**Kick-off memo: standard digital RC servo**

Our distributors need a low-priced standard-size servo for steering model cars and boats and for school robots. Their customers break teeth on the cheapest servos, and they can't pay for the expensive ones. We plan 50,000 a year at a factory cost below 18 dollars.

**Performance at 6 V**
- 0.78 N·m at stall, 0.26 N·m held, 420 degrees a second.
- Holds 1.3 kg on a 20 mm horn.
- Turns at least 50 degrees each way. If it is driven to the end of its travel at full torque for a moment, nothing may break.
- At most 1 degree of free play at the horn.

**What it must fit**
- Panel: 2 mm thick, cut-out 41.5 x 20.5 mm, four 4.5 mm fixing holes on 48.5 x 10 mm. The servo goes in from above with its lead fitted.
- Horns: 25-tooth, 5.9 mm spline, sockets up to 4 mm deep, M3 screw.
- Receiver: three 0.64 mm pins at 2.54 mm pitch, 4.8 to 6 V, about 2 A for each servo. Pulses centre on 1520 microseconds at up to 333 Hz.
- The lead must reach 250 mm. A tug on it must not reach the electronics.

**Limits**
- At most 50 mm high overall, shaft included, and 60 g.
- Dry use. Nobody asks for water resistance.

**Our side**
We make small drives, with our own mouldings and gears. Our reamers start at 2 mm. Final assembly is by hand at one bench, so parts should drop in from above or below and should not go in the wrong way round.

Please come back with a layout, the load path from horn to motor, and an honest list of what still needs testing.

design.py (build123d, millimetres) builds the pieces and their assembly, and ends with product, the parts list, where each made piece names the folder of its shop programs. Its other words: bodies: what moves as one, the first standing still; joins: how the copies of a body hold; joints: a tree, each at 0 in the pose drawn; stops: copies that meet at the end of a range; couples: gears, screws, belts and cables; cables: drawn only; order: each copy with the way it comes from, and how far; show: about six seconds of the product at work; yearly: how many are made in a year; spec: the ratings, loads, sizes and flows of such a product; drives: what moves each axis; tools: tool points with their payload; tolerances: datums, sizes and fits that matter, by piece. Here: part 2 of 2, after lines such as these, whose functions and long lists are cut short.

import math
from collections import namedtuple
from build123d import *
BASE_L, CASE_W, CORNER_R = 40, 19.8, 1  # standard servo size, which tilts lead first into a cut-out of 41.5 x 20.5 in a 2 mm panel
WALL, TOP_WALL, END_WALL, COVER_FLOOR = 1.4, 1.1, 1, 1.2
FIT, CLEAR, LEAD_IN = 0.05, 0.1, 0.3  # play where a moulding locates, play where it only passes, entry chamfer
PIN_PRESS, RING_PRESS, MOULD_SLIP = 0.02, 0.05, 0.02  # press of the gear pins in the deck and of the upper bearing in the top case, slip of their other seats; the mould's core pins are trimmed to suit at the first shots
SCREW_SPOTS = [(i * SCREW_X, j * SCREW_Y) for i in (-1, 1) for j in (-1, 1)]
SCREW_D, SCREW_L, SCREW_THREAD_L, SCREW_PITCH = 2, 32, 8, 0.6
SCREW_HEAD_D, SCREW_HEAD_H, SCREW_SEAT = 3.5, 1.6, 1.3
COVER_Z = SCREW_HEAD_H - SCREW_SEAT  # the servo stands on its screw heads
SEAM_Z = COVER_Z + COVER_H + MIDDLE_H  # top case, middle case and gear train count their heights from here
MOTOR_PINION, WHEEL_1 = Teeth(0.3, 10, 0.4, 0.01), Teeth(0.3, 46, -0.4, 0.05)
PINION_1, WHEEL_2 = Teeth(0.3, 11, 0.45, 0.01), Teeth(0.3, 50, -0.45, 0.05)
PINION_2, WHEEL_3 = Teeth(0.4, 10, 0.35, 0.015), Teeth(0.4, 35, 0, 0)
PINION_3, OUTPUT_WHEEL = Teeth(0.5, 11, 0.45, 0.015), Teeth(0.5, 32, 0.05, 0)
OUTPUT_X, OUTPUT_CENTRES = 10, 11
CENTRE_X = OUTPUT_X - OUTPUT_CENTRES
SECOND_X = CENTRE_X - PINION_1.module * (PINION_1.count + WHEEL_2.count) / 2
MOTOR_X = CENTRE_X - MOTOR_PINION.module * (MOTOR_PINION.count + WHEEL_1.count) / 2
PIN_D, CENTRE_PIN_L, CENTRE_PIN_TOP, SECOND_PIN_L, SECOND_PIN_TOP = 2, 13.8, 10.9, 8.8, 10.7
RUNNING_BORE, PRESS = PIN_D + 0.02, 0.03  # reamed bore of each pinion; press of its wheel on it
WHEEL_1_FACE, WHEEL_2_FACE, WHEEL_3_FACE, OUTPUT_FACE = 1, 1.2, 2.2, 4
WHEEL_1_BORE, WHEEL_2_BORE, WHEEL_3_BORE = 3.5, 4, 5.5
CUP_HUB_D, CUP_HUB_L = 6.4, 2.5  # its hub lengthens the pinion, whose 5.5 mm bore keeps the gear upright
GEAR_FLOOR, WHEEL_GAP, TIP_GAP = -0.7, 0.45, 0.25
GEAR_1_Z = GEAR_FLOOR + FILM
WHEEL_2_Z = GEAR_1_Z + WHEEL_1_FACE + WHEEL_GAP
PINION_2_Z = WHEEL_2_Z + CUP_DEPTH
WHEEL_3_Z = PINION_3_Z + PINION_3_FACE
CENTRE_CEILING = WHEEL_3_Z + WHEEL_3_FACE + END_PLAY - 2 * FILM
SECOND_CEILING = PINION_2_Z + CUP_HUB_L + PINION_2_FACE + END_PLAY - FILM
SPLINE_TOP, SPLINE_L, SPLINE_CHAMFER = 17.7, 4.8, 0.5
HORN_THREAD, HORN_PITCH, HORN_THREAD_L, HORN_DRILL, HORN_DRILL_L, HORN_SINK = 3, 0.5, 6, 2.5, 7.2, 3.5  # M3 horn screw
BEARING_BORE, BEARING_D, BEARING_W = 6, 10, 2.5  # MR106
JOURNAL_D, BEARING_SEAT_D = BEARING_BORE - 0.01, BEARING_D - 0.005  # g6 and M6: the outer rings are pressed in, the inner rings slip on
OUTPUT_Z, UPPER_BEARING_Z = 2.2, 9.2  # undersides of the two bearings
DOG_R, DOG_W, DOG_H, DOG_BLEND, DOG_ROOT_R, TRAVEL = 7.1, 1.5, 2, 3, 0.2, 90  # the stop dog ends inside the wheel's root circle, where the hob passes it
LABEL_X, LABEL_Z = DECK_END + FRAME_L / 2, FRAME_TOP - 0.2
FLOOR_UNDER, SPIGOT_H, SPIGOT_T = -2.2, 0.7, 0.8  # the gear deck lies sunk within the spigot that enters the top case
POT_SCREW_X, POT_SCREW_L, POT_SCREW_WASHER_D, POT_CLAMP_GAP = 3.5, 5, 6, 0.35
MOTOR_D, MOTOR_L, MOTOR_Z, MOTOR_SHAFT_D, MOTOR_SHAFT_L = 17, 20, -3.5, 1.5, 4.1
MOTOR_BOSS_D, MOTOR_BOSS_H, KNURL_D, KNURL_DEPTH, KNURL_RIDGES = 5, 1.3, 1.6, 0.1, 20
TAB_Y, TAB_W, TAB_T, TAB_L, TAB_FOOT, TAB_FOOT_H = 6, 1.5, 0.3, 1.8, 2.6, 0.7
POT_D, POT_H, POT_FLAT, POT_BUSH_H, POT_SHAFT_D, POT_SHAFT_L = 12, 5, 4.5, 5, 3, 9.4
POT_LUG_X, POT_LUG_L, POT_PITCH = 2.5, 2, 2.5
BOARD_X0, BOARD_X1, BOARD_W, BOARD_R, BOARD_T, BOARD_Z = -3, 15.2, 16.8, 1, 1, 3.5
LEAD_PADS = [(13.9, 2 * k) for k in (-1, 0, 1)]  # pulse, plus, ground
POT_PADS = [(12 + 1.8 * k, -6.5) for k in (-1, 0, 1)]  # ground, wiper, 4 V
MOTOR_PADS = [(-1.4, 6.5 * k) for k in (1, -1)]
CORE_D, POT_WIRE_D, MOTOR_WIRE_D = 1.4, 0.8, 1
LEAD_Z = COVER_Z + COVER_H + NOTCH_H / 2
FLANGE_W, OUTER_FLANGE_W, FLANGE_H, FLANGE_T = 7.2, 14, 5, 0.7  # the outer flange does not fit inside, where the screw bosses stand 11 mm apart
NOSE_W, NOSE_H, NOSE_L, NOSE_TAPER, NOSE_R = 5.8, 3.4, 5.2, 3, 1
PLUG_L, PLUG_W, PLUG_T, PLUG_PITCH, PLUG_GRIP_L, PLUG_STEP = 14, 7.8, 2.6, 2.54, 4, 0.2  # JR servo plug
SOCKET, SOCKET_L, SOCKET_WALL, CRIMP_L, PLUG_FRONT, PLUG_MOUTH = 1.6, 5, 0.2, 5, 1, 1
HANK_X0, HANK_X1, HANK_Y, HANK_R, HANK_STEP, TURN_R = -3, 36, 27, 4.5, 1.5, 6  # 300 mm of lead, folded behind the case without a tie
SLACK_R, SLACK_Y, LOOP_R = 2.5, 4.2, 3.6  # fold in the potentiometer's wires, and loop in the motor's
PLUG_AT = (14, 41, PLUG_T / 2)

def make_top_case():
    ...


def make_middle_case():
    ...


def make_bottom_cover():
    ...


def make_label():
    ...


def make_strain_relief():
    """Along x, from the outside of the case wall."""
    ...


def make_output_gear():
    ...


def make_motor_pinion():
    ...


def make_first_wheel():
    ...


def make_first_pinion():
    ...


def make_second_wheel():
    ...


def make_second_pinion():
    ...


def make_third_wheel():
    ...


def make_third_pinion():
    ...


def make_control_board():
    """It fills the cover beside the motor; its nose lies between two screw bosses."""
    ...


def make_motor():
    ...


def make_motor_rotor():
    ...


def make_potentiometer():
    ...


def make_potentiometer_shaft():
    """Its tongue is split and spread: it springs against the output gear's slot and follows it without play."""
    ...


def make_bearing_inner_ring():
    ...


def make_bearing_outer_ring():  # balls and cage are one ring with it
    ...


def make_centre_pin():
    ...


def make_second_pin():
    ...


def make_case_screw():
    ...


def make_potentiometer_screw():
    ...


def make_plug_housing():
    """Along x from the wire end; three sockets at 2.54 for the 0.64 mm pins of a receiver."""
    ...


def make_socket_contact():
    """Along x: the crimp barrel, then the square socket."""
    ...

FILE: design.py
# ---------------------------------------------------------------- wiring
def lead_core(k):
    """The way of core k (-1 orange, 0 red, 1 brown): from its pad through the relief, round a hank behind the case, to its contact."""
    wall, lying = BASE_L / 2, 1.5 * CORE_D
    nose, flat, edge = wall + FLANGE_T + NOSE_L, Vector(0, CORE_D, 0), Vector(0, 0, CORE_D)
    stations = [  # point, direction, step from core to core
        ((*LEAD_PADS[1], BOARD_Z + BOARD_T), (0, 0, 1), Vector(LEAD_PADS[2]) - Vector(LEAD_PADS[1])),
        ((wall - WALL - 2 * FIT - FLANGE_T, 0, LEAD_Z), (1, 0, 0), flat),
        ((wall, 0, LEAD_Z), (1, 0, 0), flat),
        ((nose, 0, LEAD_Z), (1, 0, 0), flat),
        ((nose + TURN_R, TURN_R, LEAD_Z), (0, 1, 0), Vector(-CORE_D, 0, 0)),
        ((nose + TURN_R, (HANK_Y + HANK_R) / 2, LEAD_Z), (0, 1, 0), Vector(-1, 0, 1).normalized() * (CORE_D + FIT)),
        ((nose + TURN_R, HANK_Y + HANK_R - TURN_R, LEAD_Z), (0, 1, 0), edge),
        ((nose, HANK_Y + HANK_R, LEAD_Z), (-1, 0, 0), edge),
    ]
    for turn in range(2):
        r = HANK_R + turn * HANK_STEP
        stations += [((x, y, lying), way, edge) for x, y, way in (
            (HANK_X0, HANK_Y + r, (-1, 0, 0)), (HANK_X0 - r, HANK_Y, (0, -1, 0)), (HANK_X0, HANK_Y - r, (1, 0, 0)), (HANK_X1, HANK_Y - r, (1, 0, 0)),
            (HANK_X1 + r + HANK_STEP / 2, HANK_Y + HANK_STEP / 2, (0, 1, 0)), (HANK_X1, HANK_Y + r + HANK_STEP, (-1, 0, 0)))]
    mouth, parted = Vector(PLUG_AT), Vector(0, -PLUG_PITCH, 0)
    hank_end = Vector(stations[-1][0])
    stations += [
        ((hank_end + mouth) / 2, tuple((mouth - hank_end).normalized()), Vector(0, -CORE_D, CORE_D)),
        (mouth, (-1, 0, 0), parted),
        (mouth - Vector(PLUG_L - PLUG_FRONT - SOCKET_L - CRIMP_L, 0, 0), (-1, 0, 0), parted),
    ]
    return [["case", list(Vector(point) + step * k), list(way)] for point, way, step in stations]


def pot_wire(k):
    """From its pad across the lead and back to its lug: the fold lets the board be soldered outside the case."""
    (x, y), lug_z = POT_PADS[k + 1], SEAM_Z + FLOOR_UNDER - POT_H - POT_LUG_L
    fold_z = lug_z - 2 * SLACK_R
    stations = [(x, y, BOARD_Z + BOARD_T, 0, 1), (x, y, fold_z - 2 * SLACK_R, 0, 1), (x, y + SLACK_R, fold_z - SLACK_R, 1, 0), (x, SLACK_Y, fold_z - SLACK_R, 1, 0),
                (x, SLACK_Y + SLACK_R, fold_z, 0, 1), (x, SLACK_Y, fold_z + SLACK_R, -1, 0), (OUTPUT_X + POT_LUG_X, k * POT_PITCH, lug_z, -1, 1)]
    return [["case", point, [0, across, up]] for *point, across, up in stations]


def motor_wire(k):
    """From the tab on side k round the motor's rear boss to the pad on the other side; the loop is its slack, and the two wires cross one above the other."""
    (x, y), rear = MOTOR_PADS[k > 0], SEAM_Z + MOTOR_Z - MOTOR_L
    level = (rear + COVER_Z + COVER_FLOOR + k * (MOTOR_WIRE_D + CLEAR)) / 2
    stations = [((MOTOR_X - TAB_W / 2, k * TAB_Y, rear - (TAB_L + TAB_FOOT_H) / 2), (-1, 0, 0)), ((MOTOR_X - (TAB_Y + LOOP_R) / 2, k * (TAB_Y - LOOP_R) / 2, level), (0, -k, 0)),
                ((MOTOR_X, -k * LOOP_R, level), (1, 0, 0)), ((x - SLACK_R, y + k * MOTOR_WIRE_D, BOARD_Z - MOTOR_WIRE_D), (1, -k / 2, 0)), ((x, y, BOARD_Z), (1, 0, 1))]
    return [["case", list(point), list(way)] for point, way in stations]


def train(x, z, turn=0, flip=0):
    """A place on one of the gear axes, z above the upper seam."""
    return Location((x, 0, SEAM_Z + z), (flip, 0, turn))


if __name__ == "__main__":
    case_screw, contact = make_case_screw(), make_socket_contact()
    inner_ring, outer_ring = make_bearing_inner_ring(), make_bearing_outer_ring()
    plug_place = Location(PLUG_AT, (0, 0, 180))
    assembly = Compound(children=[
        Location((0, 0, SEAM_Z)) * make_middle_case(),  # Middle case-1
        Location((0, 0, SEAM_Z)) * make_top_case(),  # Top case-1
        Location((0, 0, COVER_Z)) * make_bottom_cover(),  # Bottom cover-1
        Location((LABEL_X, 0, SEAM_Z + LABEL_Z)) * make_label(),  # Label-1
        *[Location((x, y, COVER_Z + SCREW_SEAT), (180, 0, 0)) * case_screw for x, y in SCREW_SPOTS],  # Case screw
        train(MOTOR_X, MOTOR_Z) * make_motor(),  # Motor-1
        train(MOTOR_X, MOTOR_Z) * make_motor_rotor(),  # Motor rotor-1
        train(MOTOR_X, MOTOR_Z + MOTOR_SHAFT_L, 180 / MOTOR_PINION.count, flip=180) * make_motor_pinion(),  # Motor pinion-1
        train(CENTRE_X, CENTRE_PIN_TOP - CENTRE_PIN_L) * make_centre_pin(),  # Centre pin-1
        train(SECOND_X, SECOND_PIN_TOP - SECOND_PIN_L) * make_second_pin(),  # Second pin-1
        train(CENTRE_X, GEAR_1_Z) * make_first_wheel(),  # First wheel-1
        train(CENTRE_X, GEAR_1_Z) * make_first_pinion(),  # First pinion-1
        train(SECOND_X, WHEEL_2_Z) * make_second_wheel(),  # Second wheel-1
        train(SECOND_X, PINION_2_Z) * make_second_pinion(),  # Second pinion-1
        train(CENTRE_X, WHEEL_3_Z + WHEEL_3_FACE, flip=180) * make_third_wheel(),  # Third wheel-1
        train(CENTRE_X, WHEEL_3_Z + WHEEL_3_FACE, 180 / PINION_3.count, flip=180) * make_third_pinion(),  # Third pinion-1
        train(OUTPUT_X, OUTPUT_Z) * make_output_gear(),  # Output gear-1
        *[train(OUTPUT_X, z) * inner_ring for z in (OUTPUT_Z, UPPER_BEARING_Z)],  # Bearing inner ring
        *[train(OUTPUT_X, z) * outer_ring for z in (OUTPUT_Z, UPPER_BEARING_Z)],  # Bearing outer ring
        train(OUTPUT_X, FLOOR_UNDER) * make_potentiometer(),  # Potentiometer-1
        train(OUTPUT_X, FLOOR_UNDER) * make_potentiometer_shaft(),  # Potentiometer shaft-1
        train(POT_SCREW_X, FLOOR_UNDER - POT_H, flip=180) * make_potentiometer_screw(),  # Potentiometer screw-1
        Location((0, 0, BOARD_Z)) * make_control_board(),  # Control board-1
        Location((BASE_L / 2, 0, LEAD_Z)) * make_strain_relief(),  # Strain relief-1
        plug_place * make_plug_housing(),  # Plug housing-1
        *[plug_place * Location((PLUG_L - PLUG_FRONT - SOCKET_L, k * PLUG_PITCH, 0)) * contact for k in (-1, 0, 1)],  # Socket contact
    ])

MOTOR = "brushed DC motor 17 x 20, 6 V, 15800 rpm, stall 5.8 mN m at 2.0 A, knurled shaft, locating hole in its face"
POT = "rotary potentiometer 12 mm, 5k linear, 220 deg, split flat shaft"
BEARING = "ball bearing MR106, 6 x 10 x 2.5"
PLUG = "JR plug for the 6 V supply and pulse lead, 3 crimp sockets at 2.54 mm, 3 A"
UP, DOWN = [0, 0, 1], [0, 0, -1]
# Bands of the turned and the moulded seats, under and over the size as drawn
WHEEL_SEAT_BAND, LOWER_SEAT_BAND = "js7", [-0.007, 0.002]
PIN_SEAT_BAND, SOCKET_BAND, POST_BAND, PILOT_BAND, UPPER_SEAT_BAND = [-0.035, 0.03], [-0.02, 0.045], [-0.06, 0.02], [-0.05, 0.03], [-0.05, 0.05]
CENTRE_ZONE, AXIS_ZONE = 0.1, 0.11  # position of the centre pin's moulded seats, and of those of the bearings and the motor


def hinge(name, x, **more):
    return {"name": name, "type": "hinge", "on": "case", "moves": name, "at": [x, 0, SEAM_Z + OUTPUT_Z], "axis": UP, **more}


def formed_thread(start, end):
    return [{"male": True, "d": SCREW_D, "pitch": -SCREW_PITCH, "from": [0, 0, -start], "to": [0, 0, -end]}]


def round_seat(x, z, d, band, **more):
    return {"at": [x, 0, round(z, 2)], "d": d, "size": band, **more}


product = {
    "name": "Standard digital RC servo with metal gears",
    "yearly": 50000,
    "pieces": {
        "Top case": {"folder": "top_case", "material": "PA6-GF30", "finish": "#38373d plastic"},
        "Middle case": {"folder": "middle_case", "material": "PA6-GF30", "finish": "#38373d plastic"},
        "Bottom cover": {"folder": "bottom_cover", "material": "PA6-GF30", "finish": "#38373d plastic"},
        "Label": {"folder": "label", "material": "PET", "finish": "#17130f plastic"},
        "Strain relief": {"folder": "strain_relief", "material": "TPE", "finish": "black rubber"},
        "Output gear": {"folder": "output_gear", "material": "brass C360", "finish": "brass",
                        "threads": [{"male": False, "d": HORN_THREAD, "pitch": HORN_PITCH, "from": [0, 0, SPLINE_TOP - OUTPUT_Z], "to": [0, 0, SPLINE_TOP - OUTPUT_Z - HORN_THREAD_L]}]},
        "Motor pinion": {"folder": "motor_pinion", "material": "brass C360", "finish": "brass"},
        "First wheel": {"folder": "first_wheel", "material": "brass C360", "finish": "brass"},
        "Second wheel": {"folder": "second_wheel", "material": "brass C360", "finish": "brass"},
        "Third wheel": {"folder": "third_wheel", "material": "brass C360", "finish": "brass"},
        "First pinion": {"folder": "first_pinion", "material": "alloy steel 42CrMo4", "finish": "steel"},
        "Second pinion": {"folder": "second_pinion", "material": "alloy steel 42CrMo4", "finish": "steel"},
        "Third pinion": {"folder": "third_pinion", "material": "alloy steel 42CrMo4", "finish": "steel"},
        "Control board": {"folder": "control_board", "material": "FR4", "finish": "green"},
        "Motor": {"bought": MOTOR, "material": "steel", "finish": "zinc steel", "grams": 16},
        "Motor rotor": {"bought": MOTOR, "material": "steel", "finish": "steel", "grams": 0.4},  # the shaft alone; the armature weighs with the can
        "Potentiometer": {"bought": POT, "material": "plastic", "finish": "black plastic", "grams": 1.2},
        "Potentiometer shaft": {"bought": POT, "material": "brass", "finish": "nickel", "grams": 0.5},
        "Bearing inner ring": {"bought": BEARING, "material": "bearing steel", "finish": "steel", "grams": 0.2},
        "Bearing outer ring": {"bought": BEARING, "material": "bearing steel", "finish": "steel", "grams": 0.4},
        "Centre pin": {"bought": "hardened and ground needle roller DIN 5402 2 x 13.8", "material": "bearing steel", "finish": "steel", "grams": 0.34},
        "Second pin": {"bought": "hardened and ground needle roller 2 x 8.8", "material": "bearing steel", "finish": "steel", "grams": 0.22},
        "Case screw": {"bought": "thread-forming pan head screw 2 x 32, cross recess, nickel plated", "material": "steel", "finish": "nickel", "grams": 0.85,
                       "threads": formed_thread(SCREW_L - SCREW_THREAD_L, SCREW_L)},
        "Potentiometer screw": {"bought": "thread-forming washer head screw 2 x 5, cross recess, zinc plated", "material": "steel", "finish": "zinc steel", "grams": 0.25,
                                "threads": formed_thread(0, POT_SCREW_L)},
        "Plug housing": {"bought": PLUG, "material": "plastic", "finish": "black plastic", "grams": 0.25},
        "Socket contact": {"bought": PLUG, "material": "phosphor bronze", "finish": "gold", "grams": 0.07},
    },
    "bodies": {
        "case": ["Middle case-1"],
        "output": ["Output gear-1", "Bearing outer ring-1", "Bearing inner ring-2", "Potentiometer shaft-1"],
        "gear 3": ["Third wheel-1", "Third pinion-1"],
        "gear 2": ["Second wheel-1", "Second pinion-1"],
        "gear 1": ["First wheel-1", "First pinion-1"],
        "rotor": ["Motor rotor-1", "Motor pinion-1"],
    },
    "joins": [
        ["Motor pinion-1", "Motor rotor-1", "press"],
        ["First wheel-1", "First pinion-1", "press"],
        ["Second wheel-1", "Second pinion-1", "press"],
        ["Third wheel-1", "Third pinion-1", "press"],
        ["Bearing outer ring-1", "Output gear-1", "press"],
        ["Bearing outer ring-2", "Top case-1", "press"],
        ["Centre pin-1", "Middle case-1", "press"],
        ["Second pin-1", "Middle case-1", "press"],
        ["Motor-1", "Middle case-1", "glue"],
        ["Label-1", "Top case-1", "glue"],
    ],
    # The range is that between the stops; the controller turns the output 55 degrees each way on ordinary pulses, and 85 at most.
    "joints": [hinge("output", OUTPUT_X, range=[-TRAVEL, TRAVEL]), hinge("gear 3", CENTRE_X), hinge("gear 2", SECOND_X), hinge("gear 1", CENTRE_X), hinge("rotor", MOTOR_X)],
    "stops": [{"joint": "output", "at": end, "between": ["Output gear-1", "Top case-1"]} for end in (-TRAVEL, TRAVEL)],
    # 213 : 1 in all
    "couples": [
        {"follows": "gear 3", "drive": "output", "ratio": -OUTPUT_WHEEL.count / PINION_3.count, "between": ["Third pinion-1", "Output gear-1"]},
        {"follows": "gear 2", "drive": "gear 3", "ratio": -WHEEL_3.count / PINION_2.count, "between": ["Second pinion-1", "Third wheel-1"]},
        {"follows": "gear 1", "drive": "gear 2", "ratio": -WHEEL_2.count / PINION_1.count, "between": ["First pinion-1", "Second wheel-1"]},
        {"follows": "rotor", "drive": "gear 1", "ratio": -WHEEL_1.count / MOTOR_PINION.count, "between": ["Motor pinion-1", "First wheel-1"]},
    ],
    # 5.8 mN m x 213 x 0.67 = 0.83 N m at stall, 0.26 of it for good; 15800 rpm / 213 = 445 degrees a second unloaded, of which friction may take 25
    "drives": [{"joint": "output", "by": ["Motor-1", "Motor rotor-1"], "rated": 0.26, "peak": 0.83, "speed": 420, "brake": False}],
    "tools": [{"on": "Output gear-1", "at": [OUTPUT_X, 0, SEAM_Z + SPLINE_TOP], "payload_kg": 1.3}],  # the load hangs at the rated torque on the user's 20 mm horn, not on the shaft's tip

    # Supply: 4.8 to 6 V from the receiver, 2.0 A at stall, by the plug (3 A) and the red and brown cores (26 AWG) to J1.
    # Logic: 4 V, 10 mA, from regulator U2 on the board, for controller U1, the potentiometer and the low sides' gates (threshold 2.4 V at most).
    # Motor: H-bridge Q1 to Q4 (12 A each); two wires of 26 AWG run from M1's pads to its tabs.
    # Potentiometer: three wires to RV1's pads, the wiper to U1's analogue input. Pulse: the orange core, to U1's pulse input; R8 holds it low while no host drives it.
    # There is no brake, fuse or stop button; the host's supply limits the current, and cutting it removes the torque.
    # U1 shorts the motor through the bridge before it reverses it, and cuts the drive to a third when the output stays stuck.
    "cables": [
        *[{"d": CORE_D, "finish": colour, "through": lead_core(k)} for k, colour in ((-1, "#e8922e plastic"), (0, "#d4342a plastic"), (1, "#55302c plastic"))],
        *[{"d": POT_WIRE_D, "finish": colour, "through": pot_wire(k)} for k, colour in ((-1, "blue plastic"), (0, "yellow plastic"), (1, "red plastic"))],
        *[{"d": MOTOR_WIRE_D, "finish": colour, "through": motor_wire(k)} for k, colour in ((-1, "red plastic"), (1, "black plastic"))],
    ],
    "order": [
        {"put": ["Middle case-1"]},
        {"put": ["Centre pin-1", "Second pin-1"], "from": UP, "travel": 15},
        {"put": ["Potentiometer-1", "Potentiometer shaft-1"], "from": DOWN, "travel": 32},
        {"put": ["Potentiometer screw-1"], "from": DOWN, "travel": 22},
        {"group": "motor", "steps": [{"put": ["Motor-1", "Motor rotor-1"]}, {"put": ["Motor pinion-1"], "from": UP, "travel": 5}]},
        {"put": ["@motor"], "from": DOWN, "travel": 26},
        {"group": "gear 1", "steps": [{"put": ["First pinion-1"]}, {"put": ["First wheel-1"], "from": DOWN, "travel": 4}]},
        {"put": ["@gear 1"], "from": UP, "travel": 14},
        {"group": "gear 2", "steps": [{"put": ["Second pinion-1"]}, {"put": ["Second wheel-1"], "from": DOWN, "travel": 7}]},
        {"put": ["@gear 2"], "from": UP, "travel": 12},
        {"group": "output", "steps": [{"put": ["Output gear-1"]}, {"put": ["Bearing outer ring-1", "Bearing inner ring-1"], "from": DOWN, "travel": 5}]},
        {"put": ["@output"], "from": UP, "travel": 12},
        {"group": "gear 3", "steps": [{"put": ["Third pinion-1"]}, {"put": ["Third wheel-1"], "from": UP, "travel": 5}]},
        {"put": ["@gear 3"], "from": UP, "travel": 16},
        {"group": "top", "steps": [{"put": ["Top case-1"]}, {"put": ["Bearing outer ring-2", "Bearing inner ring-2"], "from": DOWN, "travel": 14}]},
        {"put": ["@top"], "from": UP, "travel": 20},  # the train is greased first; the grease is no piece
        {"put": ["Strain relief-1"], "from": DOWN, "travel": 8},  # already threaded on the lead, which is soldered to the board
        {"group": "base", "steps": [{"put": ["Bottom cover-1"]}, {"put": ["Control board-1"], "from": UP, "travel": 8}]},
        {"put": ["@base"], "from": DOWN, "travel": 10},  # the board hangs on its wires, which fold in as the cover closes
        {"put": [f"Case screw-{k}" for k in (1, 2, 3, 4)], "from": DOWN, "travel": 36},
        {"put": ["Label-1"], "from": UP, "travel": 8},
        {"put": ["Plug housing-1", "Socket contact-1", "Socket contact-2", "Socket contact-3"], "from": UP, "travel": 10},  # comes crimped and latched on the lead
    ],
    "tolerances": {
        "First pinion": {"features": [round_seat(0, WHEEL_1_FACE / 2, WHEEL_1_BORE + PRESS, WHEEL_SEAT_BAND)]},
        "Second pinion": {"features": [round_seat(0, CUP_HUB_L / 2, WHEEL_2_BORE + PRESS, WHEEL_SEAT_BAND)]},
        "Third pinion": {"features": [round_seat(0, WHEEL_3_FACE / 2, WHEEL_3_BORE + PRESS, WHEEL_SEAT_BAND)]},
        "Output gear": {"features": [round_seat(0, BEARING_W / 2, BEARING_SEAT_D, LOWER_SEAT_BAND)]},
        "Middle case": {"features": [round_seat(CENTRE_X, GEAR_FLOOR - PIN_D / 2, PIN_D - PIN_PRESS, PIN_SEAT_BAND, position=CENTRE_ZONE),
                                     round_seat(SECOND_X, PINION_2_Z - PIN_D / 2, PIN_D - PIN_PRESS, PIN_SEAT_BAND),
                                     round_seat(OUTPUT_X, OUTPUT_Z + BEARING_W / 2, BEARING_BORE - MOULD_SLIP, POST_BAND, position=AXIS_ZONE),
                                     round_seat(MOTOR_X, MOTOR_Z + MOTOR_BOSS_H / 2, MOTOR_BOSS_D + FIT, PILOT_BAND, position=AXIS_ZONE)]},
        "Top case": {"features": [round_seat(CENTRE_X, CENTRE_CEILING + PIN_D / 2, PIN_D + MOULD_SLIP, SOCKET_BAND, position=CENTRE_ZONE),
                                  round_seat(SECOND_X, SECOND_CEILING + PIN_D / 2, PIN_D + MOULD_SLIP, SOCKET_BAND),
                                  round_seat(OUTPUT_X, UPPER_BEARING_Z + BEARING_W / 2, BEARING_D - RING_PRESS, UPPER_SEAT_BAND, position=AXIS_ZONE)]},
    },
    "show": [{"move": {"output": angle}, "seconds": seconds} for angle, seconds in ((85, 1.2), (-85, 2), (30, 1.2), (-30, 0.8), (0, 0.8))],
    "spec": {"grams": 52, "volts": 6, "watts": 12, "mates": [["Output gear-1", "M3"]], "loads": [{"joint": "output", "newton_metres": 0.78}]},
}
